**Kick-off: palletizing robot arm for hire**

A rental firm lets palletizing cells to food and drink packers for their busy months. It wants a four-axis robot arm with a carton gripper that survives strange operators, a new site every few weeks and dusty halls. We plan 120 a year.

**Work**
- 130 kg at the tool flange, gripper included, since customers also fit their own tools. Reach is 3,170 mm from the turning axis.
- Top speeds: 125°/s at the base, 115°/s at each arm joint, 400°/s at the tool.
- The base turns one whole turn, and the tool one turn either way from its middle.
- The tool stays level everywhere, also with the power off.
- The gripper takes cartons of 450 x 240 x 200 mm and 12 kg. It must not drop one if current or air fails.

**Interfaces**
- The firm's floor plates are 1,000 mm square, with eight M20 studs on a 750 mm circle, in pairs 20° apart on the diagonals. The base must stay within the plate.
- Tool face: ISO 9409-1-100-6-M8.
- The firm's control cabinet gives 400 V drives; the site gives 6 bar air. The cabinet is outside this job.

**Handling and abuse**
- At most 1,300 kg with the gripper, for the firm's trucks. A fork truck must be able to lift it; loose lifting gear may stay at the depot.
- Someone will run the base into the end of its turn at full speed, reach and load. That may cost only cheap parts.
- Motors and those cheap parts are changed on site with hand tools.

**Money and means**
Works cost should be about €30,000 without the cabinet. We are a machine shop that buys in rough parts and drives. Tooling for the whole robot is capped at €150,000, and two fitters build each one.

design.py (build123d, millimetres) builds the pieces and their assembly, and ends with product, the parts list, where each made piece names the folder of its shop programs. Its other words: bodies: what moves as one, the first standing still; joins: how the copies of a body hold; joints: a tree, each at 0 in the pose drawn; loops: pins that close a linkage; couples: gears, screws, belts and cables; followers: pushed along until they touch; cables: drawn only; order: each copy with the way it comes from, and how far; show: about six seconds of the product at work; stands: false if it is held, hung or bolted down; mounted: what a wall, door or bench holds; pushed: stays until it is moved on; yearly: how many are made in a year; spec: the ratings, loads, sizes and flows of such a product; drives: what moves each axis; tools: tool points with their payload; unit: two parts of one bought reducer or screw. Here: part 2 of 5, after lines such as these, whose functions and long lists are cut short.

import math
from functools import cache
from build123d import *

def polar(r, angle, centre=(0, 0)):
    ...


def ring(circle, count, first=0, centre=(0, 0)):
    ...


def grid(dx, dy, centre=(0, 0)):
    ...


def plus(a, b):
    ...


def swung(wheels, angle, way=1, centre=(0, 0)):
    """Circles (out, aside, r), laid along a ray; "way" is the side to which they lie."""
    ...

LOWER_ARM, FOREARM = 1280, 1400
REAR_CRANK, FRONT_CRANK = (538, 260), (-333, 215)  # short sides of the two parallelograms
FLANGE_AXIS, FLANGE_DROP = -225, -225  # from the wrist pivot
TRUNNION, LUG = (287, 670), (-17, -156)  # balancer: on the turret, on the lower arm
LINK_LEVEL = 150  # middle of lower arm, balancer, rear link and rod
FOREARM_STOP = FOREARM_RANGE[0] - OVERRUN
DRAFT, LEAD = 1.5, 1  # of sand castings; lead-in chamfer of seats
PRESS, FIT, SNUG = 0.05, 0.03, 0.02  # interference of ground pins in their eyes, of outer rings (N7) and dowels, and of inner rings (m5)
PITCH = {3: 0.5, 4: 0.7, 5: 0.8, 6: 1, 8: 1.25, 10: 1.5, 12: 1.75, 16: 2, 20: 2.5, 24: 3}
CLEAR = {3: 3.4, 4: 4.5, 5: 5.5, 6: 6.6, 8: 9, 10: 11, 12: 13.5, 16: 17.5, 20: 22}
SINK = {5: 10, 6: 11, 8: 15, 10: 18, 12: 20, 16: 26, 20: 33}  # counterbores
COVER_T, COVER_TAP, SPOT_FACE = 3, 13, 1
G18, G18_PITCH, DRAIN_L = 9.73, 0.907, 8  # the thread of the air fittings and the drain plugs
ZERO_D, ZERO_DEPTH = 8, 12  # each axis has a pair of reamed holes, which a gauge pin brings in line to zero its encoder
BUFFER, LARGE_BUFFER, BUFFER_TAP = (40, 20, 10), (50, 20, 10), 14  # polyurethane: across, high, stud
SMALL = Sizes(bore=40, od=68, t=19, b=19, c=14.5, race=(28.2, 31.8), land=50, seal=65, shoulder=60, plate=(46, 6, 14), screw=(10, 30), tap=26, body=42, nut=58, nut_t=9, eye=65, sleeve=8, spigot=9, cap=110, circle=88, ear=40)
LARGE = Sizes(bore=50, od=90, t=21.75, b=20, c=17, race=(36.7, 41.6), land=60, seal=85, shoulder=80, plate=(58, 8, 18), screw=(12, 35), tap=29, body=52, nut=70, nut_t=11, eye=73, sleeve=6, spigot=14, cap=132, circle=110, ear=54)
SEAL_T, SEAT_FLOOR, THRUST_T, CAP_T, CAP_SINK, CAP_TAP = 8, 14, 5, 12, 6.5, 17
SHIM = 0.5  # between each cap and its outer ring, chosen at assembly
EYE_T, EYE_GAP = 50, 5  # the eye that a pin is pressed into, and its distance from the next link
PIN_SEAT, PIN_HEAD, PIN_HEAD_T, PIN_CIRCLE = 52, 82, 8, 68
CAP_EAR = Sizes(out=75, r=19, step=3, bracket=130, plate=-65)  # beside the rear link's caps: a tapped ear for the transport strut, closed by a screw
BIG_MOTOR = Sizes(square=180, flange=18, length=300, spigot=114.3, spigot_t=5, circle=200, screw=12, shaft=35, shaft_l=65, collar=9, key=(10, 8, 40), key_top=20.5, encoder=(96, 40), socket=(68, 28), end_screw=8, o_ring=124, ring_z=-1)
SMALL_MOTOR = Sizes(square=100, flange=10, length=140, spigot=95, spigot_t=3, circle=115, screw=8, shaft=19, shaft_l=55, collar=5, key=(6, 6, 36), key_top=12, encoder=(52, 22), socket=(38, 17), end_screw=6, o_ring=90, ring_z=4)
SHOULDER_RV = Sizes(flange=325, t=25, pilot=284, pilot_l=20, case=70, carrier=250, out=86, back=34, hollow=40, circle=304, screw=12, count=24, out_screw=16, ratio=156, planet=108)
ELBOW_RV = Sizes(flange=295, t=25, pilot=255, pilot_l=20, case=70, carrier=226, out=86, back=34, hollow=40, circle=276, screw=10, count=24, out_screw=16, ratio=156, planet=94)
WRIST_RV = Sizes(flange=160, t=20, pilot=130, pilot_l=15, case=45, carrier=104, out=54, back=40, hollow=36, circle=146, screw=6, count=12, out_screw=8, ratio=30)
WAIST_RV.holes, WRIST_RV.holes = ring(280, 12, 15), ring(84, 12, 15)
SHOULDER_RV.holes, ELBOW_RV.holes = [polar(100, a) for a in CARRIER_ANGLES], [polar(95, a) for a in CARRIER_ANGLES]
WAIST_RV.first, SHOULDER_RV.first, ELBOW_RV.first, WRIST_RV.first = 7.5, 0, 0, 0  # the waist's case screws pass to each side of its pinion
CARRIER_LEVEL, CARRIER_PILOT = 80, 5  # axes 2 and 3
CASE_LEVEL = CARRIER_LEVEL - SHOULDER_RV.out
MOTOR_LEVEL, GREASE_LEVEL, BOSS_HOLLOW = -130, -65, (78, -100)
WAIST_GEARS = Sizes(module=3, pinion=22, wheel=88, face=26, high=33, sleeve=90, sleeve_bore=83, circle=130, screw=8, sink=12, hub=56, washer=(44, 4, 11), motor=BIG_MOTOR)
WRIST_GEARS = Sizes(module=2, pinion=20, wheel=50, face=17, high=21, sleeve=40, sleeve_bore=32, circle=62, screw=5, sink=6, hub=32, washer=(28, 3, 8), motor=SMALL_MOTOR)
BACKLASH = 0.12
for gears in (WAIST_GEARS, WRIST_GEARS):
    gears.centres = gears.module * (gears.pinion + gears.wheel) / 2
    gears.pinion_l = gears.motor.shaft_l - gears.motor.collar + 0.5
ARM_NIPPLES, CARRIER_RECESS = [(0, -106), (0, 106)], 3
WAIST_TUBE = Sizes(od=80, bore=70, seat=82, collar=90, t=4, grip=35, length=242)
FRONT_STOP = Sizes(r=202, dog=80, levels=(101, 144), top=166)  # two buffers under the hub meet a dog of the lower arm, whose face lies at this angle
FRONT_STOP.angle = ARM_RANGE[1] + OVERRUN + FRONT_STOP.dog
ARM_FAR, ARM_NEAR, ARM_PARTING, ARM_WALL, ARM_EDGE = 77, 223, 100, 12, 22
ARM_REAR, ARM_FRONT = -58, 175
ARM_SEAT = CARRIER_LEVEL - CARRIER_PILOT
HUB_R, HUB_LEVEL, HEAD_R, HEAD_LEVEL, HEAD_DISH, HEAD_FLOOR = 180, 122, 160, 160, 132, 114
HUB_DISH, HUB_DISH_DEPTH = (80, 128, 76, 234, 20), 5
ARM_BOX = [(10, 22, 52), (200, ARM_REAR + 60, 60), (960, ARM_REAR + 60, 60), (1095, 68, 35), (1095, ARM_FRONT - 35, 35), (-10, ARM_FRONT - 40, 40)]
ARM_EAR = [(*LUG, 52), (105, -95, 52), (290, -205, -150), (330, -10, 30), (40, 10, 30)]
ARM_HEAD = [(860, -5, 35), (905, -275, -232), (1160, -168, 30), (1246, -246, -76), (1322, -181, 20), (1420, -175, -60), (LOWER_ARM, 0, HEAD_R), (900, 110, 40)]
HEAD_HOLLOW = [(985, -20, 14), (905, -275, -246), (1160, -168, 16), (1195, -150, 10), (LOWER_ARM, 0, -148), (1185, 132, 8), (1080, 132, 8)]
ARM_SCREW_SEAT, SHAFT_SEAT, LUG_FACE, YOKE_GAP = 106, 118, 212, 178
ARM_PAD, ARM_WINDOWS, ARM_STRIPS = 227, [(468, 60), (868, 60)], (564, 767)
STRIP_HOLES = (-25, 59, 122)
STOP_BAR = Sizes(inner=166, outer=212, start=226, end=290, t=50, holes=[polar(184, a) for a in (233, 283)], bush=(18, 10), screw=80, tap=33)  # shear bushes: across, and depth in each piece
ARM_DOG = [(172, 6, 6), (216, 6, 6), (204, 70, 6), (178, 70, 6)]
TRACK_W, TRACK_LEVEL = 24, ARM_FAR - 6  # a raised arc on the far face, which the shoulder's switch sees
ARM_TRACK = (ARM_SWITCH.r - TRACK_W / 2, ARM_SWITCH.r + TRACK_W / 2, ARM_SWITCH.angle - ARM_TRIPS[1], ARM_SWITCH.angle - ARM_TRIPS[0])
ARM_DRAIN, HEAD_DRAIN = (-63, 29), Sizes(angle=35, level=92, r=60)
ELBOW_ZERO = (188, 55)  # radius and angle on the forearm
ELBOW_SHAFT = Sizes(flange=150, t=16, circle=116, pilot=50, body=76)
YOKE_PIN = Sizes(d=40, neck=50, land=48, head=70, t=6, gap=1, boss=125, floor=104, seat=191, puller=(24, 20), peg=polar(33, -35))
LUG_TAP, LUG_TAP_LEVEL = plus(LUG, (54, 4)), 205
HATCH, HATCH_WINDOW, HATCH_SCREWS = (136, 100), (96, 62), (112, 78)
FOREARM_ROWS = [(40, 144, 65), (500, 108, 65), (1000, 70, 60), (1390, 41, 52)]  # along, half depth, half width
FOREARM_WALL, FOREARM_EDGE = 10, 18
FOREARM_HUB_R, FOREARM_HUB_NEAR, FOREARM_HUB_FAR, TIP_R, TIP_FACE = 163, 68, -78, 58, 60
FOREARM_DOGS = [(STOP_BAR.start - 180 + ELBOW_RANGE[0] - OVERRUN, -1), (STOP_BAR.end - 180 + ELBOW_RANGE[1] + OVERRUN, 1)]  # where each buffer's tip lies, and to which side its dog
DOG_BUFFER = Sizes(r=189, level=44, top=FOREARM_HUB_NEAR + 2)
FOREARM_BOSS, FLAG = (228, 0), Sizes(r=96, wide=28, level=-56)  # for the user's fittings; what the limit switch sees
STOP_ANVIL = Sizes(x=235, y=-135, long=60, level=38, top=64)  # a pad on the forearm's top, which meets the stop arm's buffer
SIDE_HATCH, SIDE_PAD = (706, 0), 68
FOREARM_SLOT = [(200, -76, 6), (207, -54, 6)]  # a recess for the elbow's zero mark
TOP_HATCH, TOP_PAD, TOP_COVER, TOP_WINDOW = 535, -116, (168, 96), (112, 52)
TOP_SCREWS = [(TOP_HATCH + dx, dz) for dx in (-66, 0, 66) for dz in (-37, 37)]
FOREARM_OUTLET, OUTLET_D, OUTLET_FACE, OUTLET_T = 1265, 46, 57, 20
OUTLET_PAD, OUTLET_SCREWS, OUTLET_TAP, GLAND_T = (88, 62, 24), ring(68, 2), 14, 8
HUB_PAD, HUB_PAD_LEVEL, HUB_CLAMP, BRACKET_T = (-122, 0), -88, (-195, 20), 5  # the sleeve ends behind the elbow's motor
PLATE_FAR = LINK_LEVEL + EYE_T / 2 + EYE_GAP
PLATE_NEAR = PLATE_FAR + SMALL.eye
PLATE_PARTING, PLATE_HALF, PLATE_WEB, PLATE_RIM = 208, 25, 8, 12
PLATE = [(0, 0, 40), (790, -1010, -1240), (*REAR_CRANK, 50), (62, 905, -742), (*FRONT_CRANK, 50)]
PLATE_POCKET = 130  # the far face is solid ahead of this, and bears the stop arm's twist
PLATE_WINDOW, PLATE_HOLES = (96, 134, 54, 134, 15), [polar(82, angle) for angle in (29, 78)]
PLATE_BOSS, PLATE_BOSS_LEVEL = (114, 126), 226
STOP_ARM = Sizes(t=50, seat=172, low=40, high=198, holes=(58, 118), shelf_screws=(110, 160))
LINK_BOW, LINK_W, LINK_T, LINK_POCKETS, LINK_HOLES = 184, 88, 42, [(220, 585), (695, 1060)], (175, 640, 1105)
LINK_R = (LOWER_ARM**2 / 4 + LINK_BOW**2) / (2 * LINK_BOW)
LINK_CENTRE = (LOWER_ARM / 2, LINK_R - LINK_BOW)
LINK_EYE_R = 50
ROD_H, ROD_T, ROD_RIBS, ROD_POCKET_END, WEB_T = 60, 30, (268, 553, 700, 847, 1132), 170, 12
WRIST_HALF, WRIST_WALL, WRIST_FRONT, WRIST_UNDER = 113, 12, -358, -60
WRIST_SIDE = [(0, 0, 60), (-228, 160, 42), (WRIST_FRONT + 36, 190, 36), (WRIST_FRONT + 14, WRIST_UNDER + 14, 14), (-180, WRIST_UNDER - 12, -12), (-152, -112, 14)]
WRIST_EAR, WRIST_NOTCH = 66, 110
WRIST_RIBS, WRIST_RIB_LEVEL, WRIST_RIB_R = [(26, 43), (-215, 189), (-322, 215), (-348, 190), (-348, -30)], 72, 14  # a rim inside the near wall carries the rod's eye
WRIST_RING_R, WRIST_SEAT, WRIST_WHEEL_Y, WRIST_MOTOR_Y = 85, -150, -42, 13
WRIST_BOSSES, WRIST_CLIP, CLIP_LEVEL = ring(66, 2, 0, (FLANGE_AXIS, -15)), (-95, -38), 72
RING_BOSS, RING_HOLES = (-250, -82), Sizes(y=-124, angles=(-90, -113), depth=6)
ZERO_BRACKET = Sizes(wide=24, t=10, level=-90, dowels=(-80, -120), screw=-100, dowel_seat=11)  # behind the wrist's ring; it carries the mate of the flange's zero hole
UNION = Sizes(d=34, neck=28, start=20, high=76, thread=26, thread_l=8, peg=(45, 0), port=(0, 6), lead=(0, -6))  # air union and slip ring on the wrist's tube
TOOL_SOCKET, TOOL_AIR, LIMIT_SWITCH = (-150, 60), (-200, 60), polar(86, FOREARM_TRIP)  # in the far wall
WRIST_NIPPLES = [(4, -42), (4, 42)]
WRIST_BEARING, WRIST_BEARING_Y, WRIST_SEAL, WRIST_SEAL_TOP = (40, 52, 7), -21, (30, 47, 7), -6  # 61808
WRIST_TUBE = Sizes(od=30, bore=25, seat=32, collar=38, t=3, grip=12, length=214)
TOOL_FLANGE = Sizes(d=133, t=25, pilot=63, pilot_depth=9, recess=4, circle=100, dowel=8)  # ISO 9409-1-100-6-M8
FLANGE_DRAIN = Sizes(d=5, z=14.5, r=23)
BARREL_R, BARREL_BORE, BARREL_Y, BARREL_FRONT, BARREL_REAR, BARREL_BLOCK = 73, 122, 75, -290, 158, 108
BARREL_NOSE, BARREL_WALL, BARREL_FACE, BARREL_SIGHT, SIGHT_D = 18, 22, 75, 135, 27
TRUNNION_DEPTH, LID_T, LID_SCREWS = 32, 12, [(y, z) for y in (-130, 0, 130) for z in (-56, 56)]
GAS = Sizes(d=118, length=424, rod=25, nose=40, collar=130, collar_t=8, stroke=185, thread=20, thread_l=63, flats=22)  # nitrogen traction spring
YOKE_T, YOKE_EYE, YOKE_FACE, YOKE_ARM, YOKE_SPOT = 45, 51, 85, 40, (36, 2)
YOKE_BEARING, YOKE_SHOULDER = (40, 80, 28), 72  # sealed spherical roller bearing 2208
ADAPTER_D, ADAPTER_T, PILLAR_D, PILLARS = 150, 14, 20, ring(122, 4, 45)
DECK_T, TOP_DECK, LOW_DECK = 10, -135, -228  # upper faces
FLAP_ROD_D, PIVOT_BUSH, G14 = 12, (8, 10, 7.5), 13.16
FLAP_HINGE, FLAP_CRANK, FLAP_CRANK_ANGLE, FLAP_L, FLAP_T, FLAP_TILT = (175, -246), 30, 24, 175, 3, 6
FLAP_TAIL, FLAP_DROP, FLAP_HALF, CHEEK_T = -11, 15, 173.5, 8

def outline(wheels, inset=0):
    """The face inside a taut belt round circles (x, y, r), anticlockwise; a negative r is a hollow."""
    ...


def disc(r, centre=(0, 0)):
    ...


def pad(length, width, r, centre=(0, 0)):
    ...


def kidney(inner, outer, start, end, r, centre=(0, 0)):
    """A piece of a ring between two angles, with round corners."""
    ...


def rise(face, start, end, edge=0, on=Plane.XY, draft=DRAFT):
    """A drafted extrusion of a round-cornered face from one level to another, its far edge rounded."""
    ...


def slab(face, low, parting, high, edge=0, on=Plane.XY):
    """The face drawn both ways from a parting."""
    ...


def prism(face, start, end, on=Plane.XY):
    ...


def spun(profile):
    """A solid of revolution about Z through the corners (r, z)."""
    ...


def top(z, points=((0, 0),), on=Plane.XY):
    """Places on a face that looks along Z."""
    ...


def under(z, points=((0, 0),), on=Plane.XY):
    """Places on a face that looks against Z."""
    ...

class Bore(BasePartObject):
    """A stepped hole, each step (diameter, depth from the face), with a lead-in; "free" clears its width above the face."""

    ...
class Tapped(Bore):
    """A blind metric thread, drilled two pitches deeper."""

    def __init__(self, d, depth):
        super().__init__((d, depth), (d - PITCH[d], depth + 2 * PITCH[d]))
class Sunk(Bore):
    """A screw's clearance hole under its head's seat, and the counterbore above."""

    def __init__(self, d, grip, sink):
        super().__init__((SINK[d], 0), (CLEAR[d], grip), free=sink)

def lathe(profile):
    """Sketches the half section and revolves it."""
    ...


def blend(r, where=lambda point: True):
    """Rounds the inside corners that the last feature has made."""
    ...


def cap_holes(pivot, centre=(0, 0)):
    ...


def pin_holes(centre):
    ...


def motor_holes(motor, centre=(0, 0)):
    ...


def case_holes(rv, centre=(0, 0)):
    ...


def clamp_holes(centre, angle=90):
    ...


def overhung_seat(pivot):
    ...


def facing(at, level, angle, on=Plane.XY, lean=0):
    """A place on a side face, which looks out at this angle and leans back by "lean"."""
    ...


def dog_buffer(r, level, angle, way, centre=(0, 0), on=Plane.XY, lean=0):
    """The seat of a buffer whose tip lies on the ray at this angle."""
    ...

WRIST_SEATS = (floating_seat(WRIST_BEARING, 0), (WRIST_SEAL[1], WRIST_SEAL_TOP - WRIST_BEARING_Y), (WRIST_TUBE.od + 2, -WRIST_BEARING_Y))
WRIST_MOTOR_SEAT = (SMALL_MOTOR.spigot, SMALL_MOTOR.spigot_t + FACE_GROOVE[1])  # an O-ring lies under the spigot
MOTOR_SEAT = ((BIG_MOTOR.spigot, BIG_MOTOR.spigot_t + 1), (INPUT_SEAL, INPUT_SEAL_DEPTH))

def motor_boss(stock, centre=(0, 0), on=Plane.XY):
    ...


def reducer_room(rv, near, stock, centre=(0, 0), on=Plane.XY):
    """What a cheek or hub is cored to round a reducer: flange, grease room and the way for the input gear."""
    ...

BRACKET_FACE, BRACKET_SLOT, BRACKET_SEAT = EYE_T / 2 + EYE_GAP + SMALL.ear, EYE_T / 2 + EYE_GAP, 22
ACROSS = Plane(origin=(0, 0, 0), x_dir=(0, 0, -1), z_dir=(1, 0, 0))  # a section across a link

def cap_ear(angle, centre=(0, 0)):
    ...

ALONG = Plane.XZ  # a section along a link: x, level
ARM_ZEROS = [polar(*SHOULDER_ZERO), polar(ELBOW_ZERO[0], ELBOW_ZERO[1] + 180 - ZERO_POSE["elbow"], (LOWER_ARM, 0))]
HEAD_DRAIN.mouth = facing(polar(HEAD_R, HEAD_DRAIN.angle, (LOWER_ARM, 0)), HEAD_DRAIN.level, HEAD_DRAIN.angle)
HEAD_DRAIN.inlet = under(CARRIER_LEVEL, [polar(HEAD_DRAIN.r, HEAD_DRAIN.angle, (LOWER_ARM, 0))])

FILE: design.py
@cache
def lower_arm_body(stock=0):
    with BuildPart() as arm:
        add(slab(outline(ARM_BOX), ARM_FAR, ARM_PARTING, ARM_NEAR, ARM_EDGE))
        add(rise(outline(ARM_EAR), ARM_PARTING, ARM_NEAR - 3, 8))
        add(prism(outline([(-260, 260, 0), (-260, 178, 0), (420, ARM_NEAR + 14, 0), (420, 260, 0)]), -300, 300, ALONG), mode=Mode.SUBTRACT)
        add(prism(outline([(-80, 240, 0), (-80, HUB_LEVEL - 8, 0), (250, ARM_NEAR + 10, 0)]), -200, -88, ALONG), mode=Mode.SUBTRACT)  # the front rim runs down into the hub
        # Pockets over the carrier's screws
        add(rise(outline([(-78, 10, 12), (10, 22, -52), (118, 102, 16), (118, 142, 16), (-90, 160, 16)]), ARM_NEAR, HUB_LEVEL - 6), mode=Mode.SUBTRACT)
        add(rise(kidney(80, 152, -64, 14, 24), ARM_NEAR, HUB_LEVEL - 6), mode=Mode.SUBTRACT)
        add(rise(outline(ARM_EAR), ARM_PARTING, ARM_FAR + 2, 8))
        add(slab(disc(HUB_R), ARM_FAR + 1, ARM_PARTING, HUB_LEVEL, 6))
        add(rise(kidney(*HUB_DISH), HUB_LEVEL + 1, HUB_LEVEL - HUB_DISH_DEPTH, 3, draft=6), mode=Mode.SUBTRACT)
        add(rise(disc(44, LUG), YOKE_GAP + 2, LUG_FACE + stock))
        blend(4)
        add(slab(outline(swung(ARM_DOG, FRONT_STOP.dog, -1)), ARM_FAR + 3, ARM_PARTING, FRONT_STOP.top, 3))
        add(rise(kidney(*ARM_TRACK, 4), ARM_FAR + ARM_WALL, TRACK_LEVEL - stock))
        blend(2)
        # Head
        add(slab(outline(ARM_HEAD), ARM_FAR + 1, ARM_PARTING, HEAD_LEVEL, 7))
        blend(8, lambda point: point.Z > HEAD_LEVEL - 1)
        add(rise(disc(HEAD_DISH, (LOWER_ARM, 0)), HEAD_LEVEL + 1, HEAD_FLOOR, 10, draft=6), mode=Mode.SUBTRACT)
        add(rise(outline([(1300, -160, 9), (1322, -178, 8), (1340, -154, 9)]), HEAD_LEVEL + 1, HEAD_FLOOR + 12, 4, draft=4), mode=Mode.SUBTRACT)  # thins the stop bar's ear
        add(rise(disc(ELBOW_SHAFT.flange / 2 + 3, (LOWER_ARM, 0)), HEAD_FLOOR - 1, SHAFT_SEAT + stock))
        blend(3)
        # Seats
        seats = [disc(SHOULDER_RV.carrier / 2 + 11), disc(ELBOW_RV.carrier / 2 + 14, (LOWER_ARM, 0)), *[disc(14, plus(hole, (LOWER_ARM, 0))) for hole in STOP_BAR.holes]]
        add([rise(face, ARM_PARTING, ARM_SEAT - stock) for face in seats])
        pads = [pad(HATCH[0] + 4, HATCH[1] + 4, 22, centre) for centre in ARM_WINDOWS] + [outline([(x, STRIP_HOLES[0], 14), (x, STRIP_HOLES[-1], 14)]) for x in ARM_STRIPS]
        add([rise(face, ARM_NEAR - 20, ARM_PAD + stock) for face in pads])
        blend(3)
    return arm.part


def lower_arm_core():
    """The hollow of the box, with its two windows."""
    rear, front = ARM_REAR + ARM_WALL + 2, ARM_FRONT - ARM_WALL - 2
    room = slab(outline([(215, rear + 30, 30), (965, rear + 40, 40), (1085, 70, 30), (1085, front - 30, 30), (215, front - 30, 30)]), ARM_FAR + ARM_WALL, LINK_LEVEL, ARM_NEAR - ARM_WALL, 14)
    bosses = [rise(pad(*HATCH, 20, centre), ARM_NEAR, ARM_NEAR - 16) for centre in ARM_WINDOWS] + [rise(pad(24, 172, 11, (x, 48)), ARM_NEAR, ARM_NEAR - 18) for x in ARM_STRIPS]
    slope = prism(outline([(170, ARM_NEAR, 0), (170, 190, 0), (420, ARM_NEAR, 0)]), -200, 200, ALONG)
    ends = [prism(disc(40, (16, 22)), HUB_LEVEL - 16, YOKE_GAP + 6), prism(outline([(22, 44, 14), (230, 66, 14)]), HUB_LEVEL - 10, YOKE_GAP), prism(outline(HEAD_HOLLOW), HEAD_FLOOR - 2, HEAD_LEVEL - 12)]
    return room.cut(slope, *bosses).fuse(*ends, *[prism(pad(*HATCH_WINDOW, 16, centre), LINK_LEVEL, ARM_PAD + 4) for centre in ARM_WINDOWS])


def yoke_gap(stock=0):
    """The slot between the lug's two ears, round the boss that the yoke's spacer stands on."""
    slot = prism(outline([(-110, -230, 4), (330, -230, 4), (330, ARM_REAR - 5, 4), (200, ARM_REAR + 60, -61), (10, 22, -54), (-110, 10, 4)]), HUB_LEVEL + 1, YOKE_GAP)
    return slot.cut(rise(disc(YOKE_PIN.neck / 2 - 0.5, LUG), HUB_LEVEL, YOKE_PIN.boss + stock))


def make_lower_arm():
    head = (LOWER_ARM, 0)
    with BuildPart() as arm:
        add(lower_arm_body())
        add(lower_arm_core(), mode=Mode.SUBTRACT)
        add(yoke_gap(), mode=Mode.SUBTRACT)
        for centre, rv in (((0, 0), SHOULDER_RV), (head, ELBOW_RV)):
            with Locations(under(ARM_SEAT, [centre])):
                Bore((rv.carrier, CARRIER_PILOT), lead=LEAD)
            with Locations(top(ARM_SCREW_SEAT, [plus(centre, hole) for hole in rv.holes])):
                Sunk(16, ARM_SCREW_SEAT - CARRIER_LEVEL, 110)
        with Locations(top(SHAFT_SEAT, [head])):
            Bore((ELBOW_SHAFT.pilot, 8), lead=LEAD)
        with Locations(top(SHAFT_SEAT, ring(ELBOW_SHAFT.circle, 6, 0, head))):
            Tapped(10, 22)
        with Locations(under(ARM_SEAT, [plus(hole, head) for hole in STOP_BAR.holes])):
            Tapped(12, STOP_BAR.tap)
            Bore((STOP_BAR.bush[0] - FIT, STOP_BAR.bush[1]))
        with Locations(under(ARM_SEAT, ARM_ZEROS[:1])):
            Bore((ZERO_D, FRONT_STOP.top - ARM_SEAT))
        with Locations(under(ARM_SEAT, ARM_ZEROS[1:])):
            Bore((ZERO_D, HEAD_LEVEL - ARM_SEAT))
        # Drains
        with Locations(top(HUB_LEVEL, [ARM_DRAIN])):
            Bore((G18, DRAIN_L + 4), (G18 - G18_PITCH, HUB_LEVEL - CARRIER_LEVEL))
        with Locations(HEAD_DRAIN.mouth):
            Bore((G18, DRAIN_L + 4), (G18 - G18_PITCH, HEAD_R - HEAD_DRAIN.r + 5))
        with Locations(HEAD_DRAIN.inlet):
            Bore((6, HEAD_DRAIN.level - CARRIER_LEVEL))
        with Locations(top(LUG_FACE, [LUG])):
            Bore((YOKE_PIN.neck, LUG_FACE - YOKE_GAP), lead=LEAD)
        with Locations(top(YOKE_PIN.boss, [LUG])):
            Bore((YOKE_PIN.d, YOKE_PIN.boss - YOKE_PIN.floor), (12, YOKE_PIN.boss - ARM_FAR), lead=LEAD / 2)
        with Locations(top(LUG_FACE, [plus(LUG, YOKE_PIN.peg)]), top(LUG_TAP_LEVEL, [LUG_TAP]), top(ARM_PAD, arm_cover_holes())):
            Tapped(6, COVER_TAP)
    return arm.part


def arm_cover_holes():
    return [hole for centre in ARM_WINDOWS for hole in grid(*HATCH_SCREWS, centre)] + [(x, y) for x in ARM_STRIPS for y in STRIP_HOLES]


def forearm_section(x, half_depth, half_width, wall=0):
    """A box section with round corners and a ridge of draft on the parting."""
    h, w, r = half_depth - wall, half_width - wall, FOREARM_EDGE - wall
    lean = w * math.tan(math.radians(DRAFT + 0.5))
    corners = [(-h + lean + r, -w + r, r), (h - lean - r, -w + r, r), (h, 0, 0), (h - lean - r, w - r, r), (-h + lean + r, w - r, r), (-h, 0, 0)]
    return Plane.YZ.offset(x).location * outline(corners).outer_wire()


TOP_FACE = Plane(origin=(0, TOP_PAD, 0), x_dir=(1, 0, 0), z_dir=(0, -1, 0))
OUTLET = Plane(origin=(FOREARM_OUTLET, OUTLET_FACE, 0), x_dir=(1, 0, 0), z_dir=(0, 1, 0))
DOG_FACE = LARGE_BUFFER[1] - DOG_BUFFER.level * math.tan(math.radians(DRAFT))  # at the parting
FOREARM_DOG = [(150, DOG_FACE + 6, 6), (208, DOG_FACE + 6, 6), (190, 66, 6), (136, 66, 6)]
ELBOW_BUFFERS = [dog_buffer(DOG_BUFFER.r, DOG_BUFFER.level, angle, way, lean=DRAFT) for angle, way in FOREARM_DOGS]


@cache
def forearm_loft(wall=0):
    return Solid.make_loft([forearm_section(*row, wall) for row in FOREARM_ROWS])


@cache
def forearm_body(stock=0):
    with BuildPart() as arm:
        add(rise(disc(FOREARM_HUB_R), 0, FOREARM_HUB_NEAR, 3))
        add(rise(disc(FOREARM_HUB_R), 0, FOREARM_HUB_FAR, 10))
        add(motor_boss(stock))
        blend(5)
        add(forearm_loft())
        blend(8, lambda point: point.Z < FOREARM_HUB_NEAR - 4)
        add(rise(pad(30, 108, 12, HUB_PAD), -40, HUB_PAD_LEVEL - stock))
        for angle, way in FOREARM_DOGS:  # their buffers meet the stop bar
            add(slab(outline(swung(FOREARM_DOG, angle, way)), -20, 0, DOG_BUFFER.top, 3))
        add(slab(pad(STOP_ANVIL.long, 28, 4, (STOP_ANVIL.x, STOP_ANVIL.y + 14)), -20, 0, STOP_ANVIL.top, 2))
        add(rise(disc(24, FOREARM_BOSS), SIDE_PAD - 10, SIDE_PAD + 2, 3))
        add(rise(outline(FOREARM_SLOT), SIDE_PAD, SIDE_PAD - 6, draft=10), mode=Mode.SUBTRACT)
        add(slab(disc(TIP_R, (FOREARM, 0)), -TIP_FACE - stock, 0, TIP_FACE + stock))
        blend(6)
        add(slab(pad(FLAG.r - TIP_R + 10, FLAG.wide, 3, (FOREARM + (FLAG.r + TIP_R - 10) / 2, FLAG.wide / 2)), FLAG.level, 0, 4))
        add(prism(pad(*OUTLET_PAD), -OUTLET_T, 0, OUTLET))
        add(slab(pad(HATCH[1] + 42, HATCH[0] + 12, 16, SIDE_HATCH), -SIDE_PAD - stock, 0, SIDE_PAD + stock))
        blend(3)
        add(slab(pad(TOP_COVER[0] + 4, 36 + stock + 2, 4, (TOP_HATCH, TOP_PAD + 18 - stock / 2 - 1)), -TOP_COVER[1] / 2 - 1, 0, TOP_COVER[1] / 2 + 1))
        blend(4)
    return arm.part


def forearm_core():
    """The hollow, with its windows and the harness's outlet."""
    room = forearm_loft(FOREARM_WALL) & prism(outline([(0, 0, -FOREARM_HUB_R - 2), (60, -200, 0), (1325, -200, 0), (1325, 200, 0), (60, 200, 0)]), -70, 70)
    bosses = [prism(pad(HATCH[1], HATCH[0], 16, SIDE_HATCH), side * 50, side * 70) for side in (-1, 1)] + [prism(pad(*TOP_COVER, 8, (TOP_HATCH, 0)), -22, 0, TOP_FACE), prism(pad(*OUTLET_PAD), -OUTLET_T, 0, OUTLET)]
    windows = [prism(pad(*HATCH_WINDOW[::-1], 16, SIDE_HATCH), -SIDE_PAD - 4, SIDE_PAD + 4), prism(pad(*TOP_WINDOW, 14, (TOP_HATCH, 0)), -50, 6, TOP_FACE), prism(disc(OUTLET_D / 2), -OUTLET_T - 4, 4, OUTLET)]
    return room.solid().cut(*bosses).fuse(*windows)


def make_forearm():
    tip = [(FOREARM, 0)]
    with BuildPart() as arm:
        add(forearm_body())
        add(forearm_core(), mode=Mode.SUBTRACT)
        add(reducer_room(ELBOW_RV, DOG_BUFFER.top, 0), mode=Mode.SUBTRACT)
        add(prism(pad(TOP_COVER[0] + 20, 120, 1, (TOP_HATCH, 0)), 0, 10, TOP_FACE), mode=Mode.SUBTRACT)
        with Locations(top(CASE_LEVEL)):
            Bore((ELBOW_RV.pilot, ELBOW_RV.pilot_l + 2), lead=LEAD)
        with Locations(top(CASE_LEVEL, case_holes(ELBOW_RV))):
            Tapped(10, 28)
        with Locations(under(MOTOR_LEVEL)):
            Bore(*MOTOR_SEAT, lead=LEAD)
        with Locations(under(MOTOR_LEVEL, motor_holes(BIG_MOTOR))):
            Tapped(12, 31)
        with Locations(ELBOW_BUFFERS):
            Tapped(LARGE_BUFFER[2], BUFFER_TAP)
        with Locations(top(DOG_BUFFER.top, [polar(*ELBOW_ZERO)])):
            Bore((ZERO_D, ZERO_DEPTH))
        with Locations(top(SIDE_PAD + 2, [FOREARM_BOSS])):
            Bore((12, 20))
        with Locations(under(FOREARM_HUB_FAR, ARM_NIPPLES)):
            Bore((6, 15))
        with Locations(top(TIP_FACE, tip), under(-TIP_FACE, tip)):
            Bore((LARGE.body, TIP_FACE), lead=LEAD)
        hatch = grid(*HATCH_SCREWS[::-1], SIDE_HATCH)
        with Locations(top(SIDE_PAD, hatch), under(-SIDE_PAD, hatch), top(0, TOP_SCREWS, TOP_FACE), under(HUB_PAD_LEVEL, clamp_holes(HUB_PAD))):
            Tapped(6, COVER_TAP)
        with Locations(top(0, OUTLET_SCREWS, OUTLET)):
            Tapped(6, OUTLET_TAP)
    return arm.part


PLATE_PIVOTS = (FRONT_CRANK, REAR_CRANK)
ON_STOP_LINE = Plane(Rot(0, 0, FOREARM_STOP) * Pos(STOP_ANVIL.x, 0) * Rot(0, 0, -90))  # X runs up the stop arm, Y toward the wrist
STOP_ARM_HOLES = [(high, 0) for high in STOP_ARM.holes]
STOP_ARM_PAD = (2 * (sum(STOP_ARM.holes) / 2 - STOP_ARM.low), STOP_ARM.t + 4, 10, (sum(STOP_ARM.holes) / 2, 0))
PLATE_EAR = top(PLATE_NEAR - CAP_EAR.step, [polar(CAP_EAR.out, CAP_EAR.plate, REAR_CRANK)])

@cache
def elbow_plate_body(stock=0):
    low, mid, high = PLATE_PARTING - PLATE_HALF, PLATE_PARTING, PLATE_PARTING + PLATE_HALF
    with BuildPart() as plate:
        add(slab(outline(PLATE), low, mid, high, 4))
        add(rise(outline(PLATE, PLATE_RIM), high + 1, mid + PLATE_WEB, 5, draft=3), mode=Mode.SUBTRACT)
        add(rise(outline(PLATE, PLATE_RIM), low - 1, mid - PLATE_WEB, 5, draft=3).cut(rise(disc(600, (PLATE_POCKET - 600, 100)), mid, low - 2, draft=3)), mode=Mode.SUBTRACT)
        add([rise(kidney(*PLATE_WINDOW), mid, level, draft=-3) for level in (low - 1, mid + PLATE_WEB + 1)], mode=Mode.SUBTRACT)
        add(slab(disc(LARGE.cap / 2 + 2), PLATE_NEAR - LARGE.eye - stock, mid, PLATE_NEAR + stock))
        blend(3)
        for centre in PLATE_PIVOTS:
            add(slab(disc(SMALL.cap / 2 + 1, centre), PLATE_FAR - stock, mid, PLATE_NEAR + stock))
        add(rise(disc(10, PLATE_BOSS), mid, PLATE_BOSS_LEVEL, 2))
        add(rise(pad(*STOP_ARM_PAD), low + 2, STOP_ARM.seat - stock, on=ON_STOP_LINE))
        blend(4)
        add(slab(cap_ear(CAP_EAR.plate, REAR_CRANK), mid - PLATE_WEB - 2, mid, PLATE_NEAR - CAP_EAR.step))
    return plate.part


def make_elbow_plate():
    with BuildPart() as plate:
        add(elbow_plate_body())
        for pivot, centres in ((LARGE, [(0, 0)]), (SMALL, PLATE_PIVOTS)):
            with Locations(top(PLATE_NEAR, centres)):
                Bore(*overhung_seat(pivot), lead=LEAD)
            with Locations(top(PLATE_NEAR, [hole for centre in centres for hole in cap_holes(pivot, centre)])):
                Tapped(6, CAP_TAP)
        with Locations(under(STOP_ARM.seat, STOP_ARM_HOLES, ON_STOP_LINE)):
            Tapped(12, STOP_BAR.tap)
            Bore((STOP_BAR.bush[0] - FIT, STOP_BAR.bush[1]))
        with Locations(PLATE_EAR):
            Tapped(12, 21)
        with Locations(top(PLATE_PARTING + PLATE_WEB, PLATE_HOLES)):  # for the user's fittings
            Bore((CLEAR[8], PLATE_WEB + PLATE_HALF))
        with Locations(top(PLATE_BOSS_LEVEL, [PLATE_BOSS])):
            Tapped(6, COVER_TAP)
    return plate.part


def link_angle(x):
    """Where the rear link's arc passes x, as an angle about its centre."""
    return 270 + math.degrees(math.asin((x - LINK_CENTRE[0]) / LINK_R))


LINK_EYES, LINK_BORES = [(0, 0), (LOWER_ARM, 0)], (SMALL.body, PIN_SEAT)
LINK_TAPS = [polar(LINK_R, link_angle(x), LINK_CENTRE) for x in LINK_HOLES]


@cache
def rear_link_body(stock=0):
    with BuildPart() as link:
        add(slab(kidney(LINK_R - LINK_W / 2, LINK_R + LINK_W / 2, link_angle(-8), link_angle(LOWER_ARM + 8), 12, LINK_CENTRE), -LINK_T / 2, 0, LINK_T / 2, 5))
        for start, end in LINK_POCKETS:
            pocket = kidney(LINK_R - LINK_W / 2 + 12, LINK_R + LINK_W / 2 - 12, link_angle(start), link_angle(end), 14, LINK_CENTRE)
            for side in (-1, 1):
                add(rise(pocket, side * (LINK_T / 2 + 1), side * WEB_T / 2, 5, draft=4), mode=Mode.SUBTRACT)
        for centre in LINK_EYES:
            add(slab(disc(LINK_EYE_R, centre), -EYE_T / 2 - stock, 0, EYE_T / 2 + stock))
            blend(3.5)
    return link.part


def make_rear_link():
    with BuildPart() as link:
        add(rear_link_body())
        for eye, bore in zip(LINK_EYES, LINK_BORES):
            with Locations(under(-EYE_T / 2, [eye])):
                Bore((bore, EYE_T), lead=LEAD)
        with Locations(top(EYE_T / 2, LINK_EYES[:1])):
            Bore((LINK_BORES[0], 2), lead=LEAD)
        with Locations(under(-EYE_T / 2, pin_holes(LINK_EYES[1]))):
            Tapped(6, CAP_TAP)
        with Locations(top(LINK_T / 2, LINK_TAPS)):  # for the user's fittings
            Bore((CLEAR[8], LINK_T))
    return link.part


ROD_HOLES = [(x, 0) for x in ROD_RIBS if x != FOREARM / 2]
ROD_NEAR = SMALL.eye - EYE_T / 2


@cache
def rod_body(stock=0):
    """X runs from the wrist to the elbow plate."""
    flare, reach = 200, 108
    waist = [(x, side * (ROD_H / 2 + flare), -flare) for side in (-1, 1) for x in (reach, FOREARM - reach)[::-side]]
    ends = [ROD_POCKET_END - 15, *ROD_RIBS, FOREARM - ROD_POCKET_END + 15]
    with BuildPart() as rod:
        add(slab(outline([(0, 0, 52), *waist[:2], (FOREARM, 0, 46), *waist[2:]]), -ROD_T / 2, 0, ROD_T / 2, 4))
        pockets = [pad(end - start - 30, ROD_H - 20, 9, ((start + end) / 2, 0)) for start, end in zip(ends, ends[1:])]
        add([rise(pocket, side * (ROD_T / 2 + 1), side * WEB_T / 2, 4, draft=4) for pocket in pockets for side in (-1, 1)], mode=Mode.SUBTRACT)
        add(slab(disc(SMALL.cap / 2 + 1), -EYE_T / 2 - stock, 0, ROD_NEAR + stock))
        blend(4)
        add(slab(disc(LINK_EYE_R - 1, (FOREARM, 0)), -EYE_T / 2 - stock, 0, EYE_T / 2 + stock))
        blend(4)
    return rod.part


def make_upper_rod():
    with BuildPart() as rod:
        add(rod_body())
        with Locations(top(ROD_NEAR)):
            Bore(*overhung_seat(SMALL), lead=LEAD)
        with Locations(under(-EYE_T / 2, [(FOREARM, 0)])):
            Bore((PIN_SEAT, EYE_T), lead=LEAD)
        with Locations(top(ROD_NEAR, cap_holes(SMALL)), under(-EYE_T / 2, pin_holes((FOREARM, 0)))):
            Tapped(6, CAP_TAP)
        with Locations(top(ROD_T / 2, ROD_HOLES)):
            Bore((CLEAR[8], ROD_T))
    return rod.part


WRIST_FACE = WRIST_EAR + LARGE.ear
DECK = Plane(origin=(FLANGE_AXIS, 0, 0), x_dir=(1, 0, 0), z_dir=(0, 1, 0))  # looks up the flange's axis
WRIST_MOTOR_AT = (-WRIST_GEARS.centres, 0)
WRIST_DECK = -3
ZERO_DOWELS, ZERO_SCREW = [(FLANGE_AXIS, y) for y in ZERO_BRACKET.dowels], [(FLANGE_AXIS, ZERO_BRACKET.screw)]
ZERO_PAD = (ZERO_BRACKET.wide + 2, ZERO_BRACKET.dowels[0] - ZERO_BRACKET.dowels[1] + ZERO_BRACKET.wide)
RING_TAPS = [facing(polar(WRIST_RING_R, angle), RING_HOLES.y, angle, DECK) for angle in RING_HOLES.angles]
FAR_WALL_PORTS = [(TOOL_SOCKET, 20, 1.5), (TOOL_AIR, G18, G18_PITCH), (LIMIT_SWITCH, 18, 1)]  # place, thread and pitch


@cache
def wrist_body(stock=0):
    with BuildPart() as wrist:
        add(slab(outline(WRIST_SIDE), -WRIST_HALF, 0, WRIST_HALF, 9))
        add(slab(disc(LARGE.cap / 2 + 2), -WRIST_FACE - stock, 0, WRIST_FACE + stock))
        blend(5)
        add(rise(disc(50, FRONT_CRANK), 0, WRIST_FACE + stock))
        add([rise(disc(11, centre), WRIST_HALF - 1, WRIST_HALF + 6, 2) for centre in WRIST_BOSSES])
        add(prism(disc(WRIST_RING_R), WRIST_SEAT - stock, WRIST_UNDER + 10, DECK))
        add(rise(disc(10, RING_BOSS), WRIST_RING_R - 15, WRIST_RING_R + 3, 3))  # a blank boss
        add(rise(pad(*ZERO_PAD, 6, ZERO_SCREW[0]), 15 - WRIST_RING_R, ZERO_BRACKET.level - stock))
    return wrist.part


def wrist_room(stock=0):
    """The room for the motor and the forearm's tip."""
    inner, front = WRIST_HALF - WRIST_WALL, WRIST_FRONT + 11
    room = prism(outline([(front + 3, -41, 3), (-150, -52, -8), (-138, -104, 6), (-112, -110, -5), (-102, -140, 4), (90, -130, 4), (90, 290, 4), (front + 3, 290, 3)]), -inner, inner)
    sweep = prism(pad(400, 400, 48, (200 - WRIST_RIB_LEVEL, WRIST_NOTCH + 200)), WRIST_FRONT - 70, 0, ACROSS)  # the front wall runs up into the rim
    notch = prism(pad(240, 200, 12, (-300, WRIST_NOTCH + 100)), -WRIST_HALF - 1, inner) & sweep
    keep = [prism(disc(LARGE.cap / 2 + 4), side * WRIST_EAR, side * (inner + 1)) for side in (-1, 1)]
    keep += [prism(outline([(*a, WRIST_RIB_R), (*b, WRIST_RIB_R)]), WRIST_RIB_LEVEL, inner + 1) for a, b in zip(WRIST_RIBS, WRIST_RIBS[1:])]
    keep += [prism(disc(11, WRIST_CLIP), CLIP_LEVEL, inner + 1), prism(disc(52, FRONT_CRANK), WRIST_FACE - EYE_T - stock, inner + 1), prism(outline([(0, 0, 68), (*WRIST_MOTOR_AT, 54)]), WRIST_UNDER, WRIST_DECK, DECK),
             prism(pad(104, 104, 10, WRIST_MOTOR_AT), -20, WRIST_MOTOR_Y + stock, DECK)]
    return room.fuse(notch).cut(*keep)


def wrist_gear_room(stock=0):
    """The grease room of the gears."""
    gears = DECK.location * spun([(0, WRIST_SEAT - stock - 1), (61, WRIST_SEAT - stock - 1), (61, -100), (56, -92), (56, WRIST_BEARING_Y), (0, WRIST_BEARING_Y)])
    return gears.fuse(prism(disc(34, WRIST_MOTOR_AT), WRIST_WHEEL_Y - 12, WRIST_MOTOR_Y + 10, DECK))


def make_wrist_housing():
    with BuildPart() as wrist:
        add(wrist_body())
        add(wrist_room(), mode=Mode.SUBTRACT)
        add(wrist_gear_room(), mode=Mode.SUBTRACT)
        with Locations(top(WRIST_FACE), under(-WRIST_FACE)):
            Bore((LARGE.od - FIT, LARGE.ear), lead=LEAD)
        with Locations(under(WRIST_FACE - EYE_T, [FRONT_CRANK])):
            Bore((PIN_SEAT, EYE_T), lead=LEAD)
        with Locations(top(WRIST_FACE, cap_holes(LARGE)), under(-WRIST_FACE, cap_holes(LARGE)), under(WRIST_FACE - EYE_T, pin_holes(FRONT_CRANK))):
            Tapped(6, CAP_TAP)
        with Locations(under(WRIST_SEAT, on=DECK)):
            Bore((WRIST_RV.pilot, WRIST_RV.pilot_l + 2), lead=LEAD)
        with Locations(under(WRIST_SEAT, case_holes(WRIST_RV), DECK)):
            Tapped(6, 18)
        with Locations(under(WRIST_BEARING_Y, on=DECK)):
            Bore(*WRIST_SEATS, lead=LEAD / 2)
        with Locations(top(WRIST_MOTOR_Y, [WRIST_MOTOR_AT], DECK)):
            Bore(WRIST_MOTOR_SEAT)
        with Locations(top(WRIST_MOTOR_Y, motor_holes(SMALL_MOTOR, WRIST_MOTOR_AT), DECK)):
            Tapped(8, 23)
        with Locations(top(WRIST_HALF + 6, WRIST_BOSSES)):  # for the user's fittings
            Tapped(6, COVER_TAP)
        with Locations(RING_TAPS):
            Tapped(4, RING_HOLES.depth)
        with Locations(top(WRIST_HALF, [WRIST_CLIP])):
            Bore((CLEAR[6], WRIST_HALF - CLIP_LEVEL))
        for at, thread, _ in FAR_WALL_PORTS:
            with Locations(under(-WRIST_HALF, [at])):
                Bore((thread, WRIST_WALL))
        with Locations(under(ZERO_BRACKET.level, ZERO_DOWELS)):
            Bore((8 - FIT, ZERO_BRACKET.dowel_seat + 1), (7.8, ZERO_BRACKET.dowel_seat + 3))
        with Locations(under(ZERO_BRACKET.level, ZERO_SCREW)):
            Tapped(8, 18)
        with Locations(top(WRIST_DECK, [UNION.peg], DECK)):
            Tapped(6, COVER_TAP)
        with Locations(top(WRIST_DECK, WRIST_NIPPLES, DECK)):
            Bore((6, 19))
    return wrist.part


BARRELS = [(side * BARREL_Y, 0) for side in (-1, 1)]
BARREL_SIGHTS = [(BARREL_SIGHT, y) for y, _ in BARRELS]  # plugged holes, through which the springs' marks are read
BARREL_MOUTH = BARREL_FRONT - BARREL_NOSE
TRUNNION_FLOORS = top(BARREL_FACE - TRUNNION_DEPTH) + under(TRUNNION_DEPTH - BARREL_FACE)


@cache
def balancer_body(stock=0):
    r, front = BARREL_R, BARREL_FRONT
    barrel = spun([(0, BARREL_MOUTH - 1 - stock), (27, BARREL_MOUTH - stock), (31, front - 2), (r - 6, front), (r, front + 6), (r, BARREL_REAR - 10), (0, BARREL_REAR - 10)])
    with BuildPart() as housing:
        add([place * barrel for place in top(0, BARRELS, Plane.YZ)])
        add(slab(pad(BARREL_BLOCK + 10 - front - 6, 70, 8, ((BARREL_BLOCK + 10 + front + 6) / 2, 0)), -34, 0, 34, 4))  # web
        length = BARREL_REAR + 4 - BARREL_BLOCK
        add(slab(pad(length, 2 * (BARREL_Y + r) + 8, 3, (BARREL_BLOCK + length / 2, 0)), -r - 1, 0, r + 1))
        add(slab(disc(44), -BARREL_FACE - stock, 0, BARREL_FACE + stock))
        blend(5)
        add(rise(disc(15, (-215, 0)), 0, 62, 5))  # a blank boss
        blend(3)
        for centre in BARREL_SIGHTS:
            add(rise(disc(21, centre), 0, r + 5 + stock))
        add(slab(outline([(72, -BARREL_Y - r + 8, 14), (72, -BARREL_Y - r - 10, 14)]), -14, 0, 14, 6))  # a blank boss
    return housing.part


def balancer_cores(length=0):
    seat, neck = BARREL_FRONT + BARREL_WALL, GAS.nose / 2 - 3
    bore = spun([(0, BARREL_MOUTH - 2 - length), (neck, BARREL_MOUTH - 2 - length), (neck, seat), (BARREL_BORE / 2, seat), (BARREL_BORE / 2, BARREL_REAR + 8 + length), (0, BARREL_REAR + 8 + length)])
    return [place * bore for place in top(0, BARRELS, Plane.YZ)]


def make_balancer_housing():
    with BuildPart() as housing:
        add(balancer_body())
        add(balancer_cores(), mode=Mode.SUBTRACT)
        split(bisect_by=Plane.YZ.offset(BARREL_REAR), keep=Keep.BOTTOM)
        split(bisect_by=Plane.YZ.offset(BARREL_MOUTH), keep=Keep.TOP)
        with Locations(top(BARREL_FACE), under(-BARREL_FACE)):
            Bore((LARGE.bore, TRUNNION_DEPTH), lead=LEAD)
        with Locations(TRUNNION_FLOORS):
            Tapped(12, 29)
        # Each spring hangs by its collar in a milled seat, and its nose is guided in a bored one
        with Locations(top(BARREL_REAR, BARRELS, Plane.YZ)):
            Bore((GAS.collar, GAS.collar_t), lead=LEAD)
        with Locations(under(BARREL_MOUTH, BARRELS, Plane.YZ)):
            Bore((GAS.nose, BARREL_NOSE + BARREL_WALL))
        with Locations(top(BARREL_R + 5, BARREL_SIGHTS)):
            Bore((SIGHT_D, 22))
        with Locations(top(BARREL_REAR, LID_SCREWS, Plane.YZ)):
            Tapped(10, 22)
    return housing.part


# ================================================================ turned pieces, inside
def overhung_levels(pivot):
    """From the far face of the outer link: the first bearing's inner ring, the sleeve, and the nut."""
    return SEAT_FLOOR + pivot.c - pivot.t, SEAT_FLOOR + pivot.c, SEAT_FLOOR + pivot.c + pivot.sleeve + pivot.t


def journal(pivot, start):
    """Shoulder, bearing journal and threaded end of an overhung pin, whose outer link begins at start."""
    shoulder, _, nut = overhung_levels(pivot)
    end = start + nut + pivot.nut_t + 2
    seat, thread = (pivot.bore + SNUG) / 2, start + nut - 4
    return [(pivot.land / 2, start + shoulder, 1), (seat, start + shoulder), (seat, thread - 1), (pivot.bore / 2, thread), (pivot.bore / 2, end, 1.5), (0, end)]


TIGHT_PIN, SLIP_50 = (PIN_SEAT + PRESS) / 2, (LARGE.bore - FIT) / 2
SEAT_40, SEAT_50 = (SMALL.bore + SNUG) / 2, (LARGE.bore + SNUG) / 2
LARGE.half, LARGE.spacer = TIP_FACE, WRIST_FACE - LARGE.spigot - LARGE.t - TIP_FACE  # in a fork: half the eye's width, and from the eye to each cone
SMALL.half, SMALL.spacer = EYE_T / 2, BRACKET_FACE - SMALL.spigot - SMALL.t - EYE_T / 2
LINK_PIN = [(0, -PIN_HEAD_T), (PIN_HEAD / 2, -PIN_HEAD_T, 1), (PIN_HEAD / 2, 0, 0.5), (TIGHT_PIN, 0), (TIGHT_PIN, EYE_T - 1), (SMALL.land / 2, EYE_T), *journal(SMALL, EYE_T + EYE_GAP)]
ELBOW_PIN = [(0, -7), (ELBOW_SHAFT.pilot / 2 - 0.015, -7, 1), (ELBOW_SHAFT.pilot / 2 - 0.015, 0), (ELBOW_SHAFT.flange / 2, 0, 1), (ELBOW_SHAFT.flange / 2, ELBOW_SHAFT.t, 1), (ELBOW_SHAFT.body / 2, ELBOW_SHAFT.t, 4),
             (ELBOW_SHAFT.body / 2, 50, 2), (LARGE.land / 2, 50), *journal(LARGE, PLATE_NEAR - LARGE.eye - SHAFT_SEAT)]


def fork_shaft(pivot):
    """It slips through the eye up to its collar; the far end plate draws cone."""
    seat, body, shoulder = (pivot.bore + SNUG) / 2, (pivot.body - FIT) / 2, pivot.half + pivot.spacer
    end = shoulder + pivot.b - 1
    return [(0, -end), (seat, -end, 1), (seat, 1 - pivot.half), (body, 2 - pivot.half), (body, pivot.half), (pivot.land / 2, pivot.half, 0.5), (pivot.land / 2, shoulder, 1), (seat, shoulder), (seat, end, 1), (0, end)]


def shaft_ends(pivot):
    end = fork_shaft(pivot)[-1][1]
    return top(end) + under(-end)


def spacer_profile(pivot):
    bore = (pivot.bore + SNUG) / 2 + 0.025
    return [(bore, 0, 0.5), (pivot.land / 2, 0, 0.5), (pivot.land / 2, pivot.spacer, 1), (bore, pivot.spacer, 0.5)]


TRUNNION_END, PULLER = LARGE.spacer + LARGE.b - 1, (16, 24)  # its thread draws the trunnion out, with the bearing on it
TRUNNION_PIN = [(0, 2 - TRUNNION_DEPTH), (SLIP_50, 2 - TRUNNION_DEPTH, 1.5), (SLIP_50, 0), (LARGE.land / 2, 0, 0.5), (LARGE.land / 2, LARGE.spacer, 1), (SEAT_50, LARGE.spacer),
                (SEAT_50, TRUNNION_END, 1), (0, TRUNNION_END)]
RING_FAR, RING_NEAR = (LINK_LEVEL + side * YOKE_BEARING[2] / 2 - LUG_FACE for side in (-1, 1))  # the inner ring's faces, from the lug's
SLIP_40, PIN_TIP, PIN_TOP = (YOKE_PIN.d - FIT) / 2, YOKE_PIN.floor + 1 - LUG_FACE, YOKE_PIN.gap + YOKE_PIN.t
LUG_PIN = [(0, PIN_TIP), (SLIP_40, PIN_TIP, 2), (SLIP_40, RING_FAR - 1), (SEAT_40, RING_FAR), (SEAT_40, RING_NEAR), (SLIP_50, RING_NEAR, 1), (SLIP_50, YOKE_PIN.gap),
           (YOKE_PIN.head / 2, YOKE_PIN.gap, 0.5), (YOKE_PIN.head / 2, PIN_TOP, 1), (0, PIN_TOP)]
YOKE_SPACER_L = LUG_FACE + RING_FAR - YOKE_PIN.boss
YOKE_SPACER = [(YOKE_PIN.d / 2 + 0.05, 0, 0.5), (YOKE_SHOULDER / 2 - 1, 0, 0.5), (YOKE_SHOULDER / 2 - 1, 7, 0.5), (YOKE_PIN.land / 2, 7), (YOKE_PIN.land / 2, YOKE_SPACER_L, 0.5),
               (YOKE_PIN.d / 2 + 0.05, YOKE_SPACER_L, 0.5)]  # its flange centres it in the yoke until the pin is in
PEG_NOTCH = 8.5
O_RING_CORD, O_RING_GROOVE, O_RING_Z = 1.5, (2, 1.2), -5
PILLAR_L, FLAP_ROD_L = -TOP_DECK - ADAPTER_T, 2 * (FLAP_HALF - FLAP_T)
PILLAR = [(0, 0), (PILLAR_D / 2, 0, 0.5), (PILLAR_D / 2, PILLAR_L, 0.5), (0, PILLAR_L)]
FLAP_ROD = [(0, 0), (FLAP_ROD_D / 2, 0, 0.5), (FLAP_ROD_D / 2, FLAP_ROD_L, 0.5), (0, FLAP_ROD_L)]
FLANGE_RING = [(WRIST_TUBE.seat / 2, TOOL_FLANGE.pilot_depth, 0.5), (TOOL_FLANGE.pilot / 2, TOOL_FLANGE.pilot_depth), (TOOL_FLANGE.pilot / 2, 0, 0.8), (TOOL_FLANGE.d / 2, 0, 1), (TOOL_FLANGE.d / 2, TOOL_FLANGE.t, 1),
               (WRIST_RV.carrier / 2 + 0.01, TOOL_FLANGE.t, 0.8), (WRIST_RV.carrier / 2 + 0.01, TOOL_FLANGE.t - TOOL_FLANGE.recess), (WRIST_TUBE.seat / 2, TOOL_FLANGE.t - TOOL_FLANGE.recess, 0.5)]
ADAPTER_RING = [(19, -ADAPTER_T, 1.5), (ADAPTER_D / 2, -ADAPTER_T, 1), (ADAPTER_D / 2, 0, 1), (TOOL_FLANGE.pilot / 2 - 0.02, 0), (TOOL_FLANGE.pilot / 2 - 0.02, 5, 0.8), (19, 5, 1)]
TOOL_HOLES, TOOL_DOWEL, FLANGE_SINK, ADAPTER_SINK = ring(TOOL_FLANGE.circle, 6), [polar(TOOL_FLANGE.circle / 2, 30)], 9, 8.5
FLANGE_SCREWS = [(x, -y) for x, y in WRIST_RV.holes]
FLANGE_DRAIN.mouth, FLANGE_ZERO = (facing(polar(TOOL_FLANGE.d / 2, angle), FLANGE_DRAIN.z, angle) for angle in (-90, 90))
FLANGE_DRAIN.inlet = top(TOOL_FLANGE.t - TOOL_FLANGE.recess, [(0, -FLANGE_DRAIN.r)])


def sleeve_profile(pivot):
    return [(pivot.shoulder / 2, 0), (pivot.od / 2 - 0.05, 0, 0.5), (pivot.od / 2 - 0.05, pivot.sleeve, 0.5), (pivot.shoulder / 2, pivot.sleeve)]


def thrust_profile(pivot):
    """It bears on a cup's thin face, round the cage."""
    return [(pivot.seal / 2, 0), (pivot.od / 2 - 0.05, 0), (pivot.od / 2 - 0.05, THRUST_T), (pivot.seal / 2, THRUST_T)]


def end_plate_profile(plate, screw):
    """Tempered; it bears on a cone or a pinion with its rim, and carries the screw's whole preload over the gap to the shaft's end."""
    across, seat, thick = plate
    return [(CLEAR[screw] / 2, 0), (across / 2, 0, 0.3), (across / 2, thick, 1), (SINK[screw] / 2, thick), (SINK[screw] / 2, seat), (CLEAR[screw] / 2, seat)]


def cap_profile(pivot):
    room, spigot, end = pivot.shoulder / 2, pivot.od / 2 - 0.05, SHIM - pivot.spigot
    return [(0, CAP_T - 4), (room, CAP_T - 4), (room, end, 0.5), (spigot, end, 0.8), (spigot, 0), (pivot.cap / 2, 0, 0.5), (pivot.cap / 2, CAP_T, 2), (0, CAP_T)]


def tube_profile(tube):
    return [(tube.bore / 2, -tube.t, 1), (tube.collar / 2, -tube.t, 0.5), (tube.collar / 2, 0), ((tube.seat + PRESS) / 2, 0), ((tube.seat + PRESS) / 2, tube.grip - 1), (tube.od / 2, tube.grip), (tube.od / 2, tube.length, 1), (tube.bore / 2, tube.length, 1)]


def turned(profile):
    with BuildPart() as piece:
        lathe(profile)
    return piece.part


def make_link_pin():
    with BuildPart() as pin:
        lathe(LINK_PIN)
        with Locations(under(-PIN_HEAD_T, pin_holes((0, 0)))):
            Bore((CLEAR[6], PIN_HEAD_T))
    return pin.part


def make_elbow_shaft():
    with BuildPart() as shaft:
        lathe(ELBOW_PIN)
        with Locations(top(ELBOW_SHAFT.t, ring(ELBOW_SHAFT.circle, 6))):
            Bore((CLEAR[10], ELBOW_SHAFT.t))
    return shaft.part


def shaft(pivot):
    with BuildPart() as piece:
        lathe(fork_shaft(pivot))
        with Locations(shaft_ends(pivot)):
            Tapped(pivot.screw[0], pivot.tap)
    return piece.part


def make_link_shaft():
    return shaft(SMALL)


def make_wrist_shaft():
    return shaft(LARGE)


def make_trunnion():
    with BuildPart() as trunnion:
        lathe(TRUNNION_PIN)
        with Locations(top(TRUNNION_END)):
            Bore(PULLER, (PULLER[0] - PITCH[PULLER[0]], TRUNNION_END + TRUNNION_DEPTH))
    return trunnion.part


def make_seal_spacer():
    return turned(spacer_profile(LARGE))


def make_link_spacer():
    return turned(spacer_profile(SMALL))


def make_small_end_plate():
    return turned(end_plate_profile(SMALL.plate, SMALL.screw[0]))


def make_large_end_plate():
    return turned(end_plate_profile(LARGE.plate, LARGE.screw[0]))


def make_waist_washer():
    return turned(end_plate_profile(WAIST_GEARS.washer, BIG_MOTOR.end_screw))


def make_wrist_washer():
    return turned(end_plate_profile(WRIST_GEARS.washer, SMALL_MOTOR.end_screw))


def make_small_thrust_ring():
    return turned(thrust_profile(SMALL))


def make_large_thrust_ring():
    return turned(thrust_profile(LARGE))


def make_small_sleeve():
    return turned(sleeve_profile(SMALL))


def make_large_sleeve():
    return turned(sleeve_profile(LARGE))


def make_waist_tube():
    return turned(tube_profile(WAIST_TUBE))


def make_wrist_tube():
    with BuildPart() as tube:
        lathe(tube_profile(WRIST_TUBE))
        with Locations(top(WRIST_TUBE.length)):  # M26 x 1, for the rotary union
            Bore((UNION.thread, UNION.thread_l + 2))
    return tube.part


def make_yoke_pin():
    thread = YOKE_PIN.puller[0]
    with BuildPart() as pin:
        lathe(LUG_PIN)
        with Locations(top(PIN_TOP)):  # the counterbore is tapped for a puller, above the seat of the screw's head
            Bore(YOKE_PIN.puller, (thread - PITCH[thread], LUG_FACE + PIN_TOP - YOKE_PIN.seat), (CLEAR[12], PIN_TOP - PIN_TIP))
        with Locations(top(PIN_TOP, [YOKE_PIN.peg])):
            Bore((PEG_NOTCH, YOKE_PIN.t))
    return pin.part


def make_yoke_spacer():
    return turned(YOKE_SPACER)


def cap(pivot, nipple=False):
    width, depth = O_RING_GROOVE
    with BuildPart() as piece:
        lathe(cap_profile(pivot))
        add(hoop(pivot.od - 2 * depth, pivot.od + 2, O_RING_Z - width / 2, O_RING_Z + width / 2), mode=Mode.SUBTRACT)
        with Locations(top(CAP_T - CAP_SINK, cap_holes(pivot))):
            Sunk(6, CAP_T - CAP_SINK, CAP_SINK)
        if nipple:
            with Locations(top(CAP_T)):
                Bore((6, CAP_T))
    return piece.part


def hoop(bore, od, start, end):
    return spun([(bore / 2, start), (od / 2, start), (od / 2, end), (bore / 2, end)])


def make_small_cap():
    return cap(SMALL)


def make_large_cap():
    return cap(LARGE)


def make_trunnion_cap():
    return cap(LARGE, nipple=True)


def make_tool_flange():
    with BuildPart() as flange:
        lathe(FLANGE_RING)
        with Locations(under(FLANGE_SINK, FLANGE_SCREWS)):
            Sunk(8, TOOL_FLANGE.t - FLANGE_SINK, FLANGE_SINK)
        with Locations(under(0, TOOL_HOLES)):  # ISO 9409-1-100-6-M8
            Tapped(8, 14)
        with Locations(under(0, TOOL_DOWEL)):
            Bore((TOOL_FLANGE.dowel - FIT, 10), (7.8, 12))
        with Locations(FLANGE_ZERO):
            Bore((ZERO_D, ZERO_DEPTH))
        with Locations(FLANGE_DRAIN.mouth):
            Bore((G18, DRAIN_L + 2), (G18 - G18_PITCH, DRAIN_L + 4), (FLANGE_DRAIN.d, TOOL_FLANGE.d / 2 - FLANGE_DRAIN.r + 3))
        with Locations(FLANGE_DRAIN.inlet):
            Bore((FLANGE_DRAIN.d, TOOL_FLANGE.t - TOOL_FLANGE.recess - FLANGE_DRAIN.z))
    return flange.part


def make_gripper_adapter():
    with BuildPart() as adapter:
        lathe(ADAPTER_RING)
        with Locations(top(0, TOOL_HOLES)):
            Bore((CLEAR[8], ADAPTER_T))
        with Locations(top(0, TOOL_DOWEL)):
            Bore((TOOL_FLANGE.dowel + 0.05, ADAPTER_T))
        with Locations(top(-ADAPTER_SINK, PILLARS)):
            Sunk(8, ADAPTER_T - ADAPTER_SINK, ADAPTER_SINK)
    return adapter.part


def make_pillar():
    with BuildPart() as pillar:
        lathe(PILLAR)
        with Locations(under(0), top(PILLAR_L)):
            Tapped(8, 18)
    return pillar.part


def make_flap_rod():
    with BuildPart() as rod:
        lathe(FLAP_ROD)
        with Locations(under(0), top(FLAP_ROD_L)):
            Tapped(6, COVER_TAP)
    return rod.part


# ---------------------------------------------------------------- spur gears, 20 degrees
def gear_face(module, teeth):
    pitch = module * teeth / 2
    base, root, tip = pitch * math.cos(math.radians(20)), pitch - 1.25 * module, pitch + module
    involute = lambda r: math.sqrt((r / base) ** 2 - 1) - math.acos(base / r)
    half = lambda r: math.degrees((math.pi * module / 2 - BACKLASH) / (2 * pitch) + involute(pitch) - involute(max(r, base)))
    flank = [(r, half(r)) for r in (root, *(max(base, root + 0.3 * module) + (tip - max(base, root + 0.3 * module)) * k for k in (0, 0.45, 1)))]
    edges = []
    for k in range(teeth):
        mid, step = 360 * k / teeth, 360 / teeth
        up, down = [polar(r, mid - a) for r, a in flank], [polar(r, mid + a) for r, a in reversed(flank)]
        edges += [Edge.make_line(*up[:2]), Edge.make_three_point_arc(*up[1:]), Edge.make_line(up[3], down[0]), Edge.make_three_point_arc(*down[:3]), Edge.make_line(*down[2:]),
                  Edge.make_line(down[3], polar(root, mid + step - flank[0][1]))]
    return Face(Wire(edges))


def wheel(gears):
    with BuildPart() as piece:
        extrude(gear_face(gears.module, gears.wheel), gears.face, dir=(0, 0, 1))
        add(prism(disc(gears.sleeve / 2 + 3), gears.face, gears.high))
        with Locations(under(0)):
            Bore((gears.sleeve + 0.02, gears.high), lead=0.5)
        with Locations(top(gears.face - gears.sink, ring(gears.circle, 6))):
            Sunk(gears.screw, gears.face - gears.sink, gears.sink)
    return piece.part


def keyway(motor, start, end):
    return prism(Face(Wire.make_polygon(grid(motor.key_top + 0.3, motor.key[0], ((motor.key_top + 0.3) / 2, 0)))), start, end)


def pinion(gears):
    """Its hub lies against the collar of the motor's shaft, at z = 0."""
    start = gears.pinion_l - gears.face - 2
    with BuildPart() as piece:
        add(prism(gear_face(gears.module, gears.pinion), start, gears.pinion_l))
        add(prism(disc(gears.hub / 2), 0, start))
        with Locations(under(0)):
            Bore((gears.motor.shaft + 0.02, gears.pinion_l), lead=0.5)
        add(keyway(gears.motor, 0, gears.pinion_l), mode=Mode.SUBTRACT)
    return piece.part


def make_waist_wheel():
    return wheel(WAIST_GEARS)


def make_wrist_wheel():
    return wheel(WRIST_GEARS)


def make_waist_pinion():
    return pinion(WAIST_GEARS)


def make_wrist_pinion():
    return pinion(WRIST_GEARS)

# ================================================================ milled pieces
YOKE_BACK, YOKE_END = YOKE_FACE - YOKE_ARM, BARREL_Y + 22
YOKE = [(0, 0, YOKE_EYE), (YOKE_BACK - 4, -50, -4), (YOKE_BACK, -YOKE_END, 0), (YOKE_FACE, -YOKE_END, 0), (YOKE_FACE, YOKE_END, 0), (YOKE_BACK, YOKE_END, 0), (YOKE_BACK - 4, 50, -4)]
YOKE_SEAT = (YOKE_BEARING[1] - FIT, (YOKE_T + YOKE_BEARING[2]) / 2)
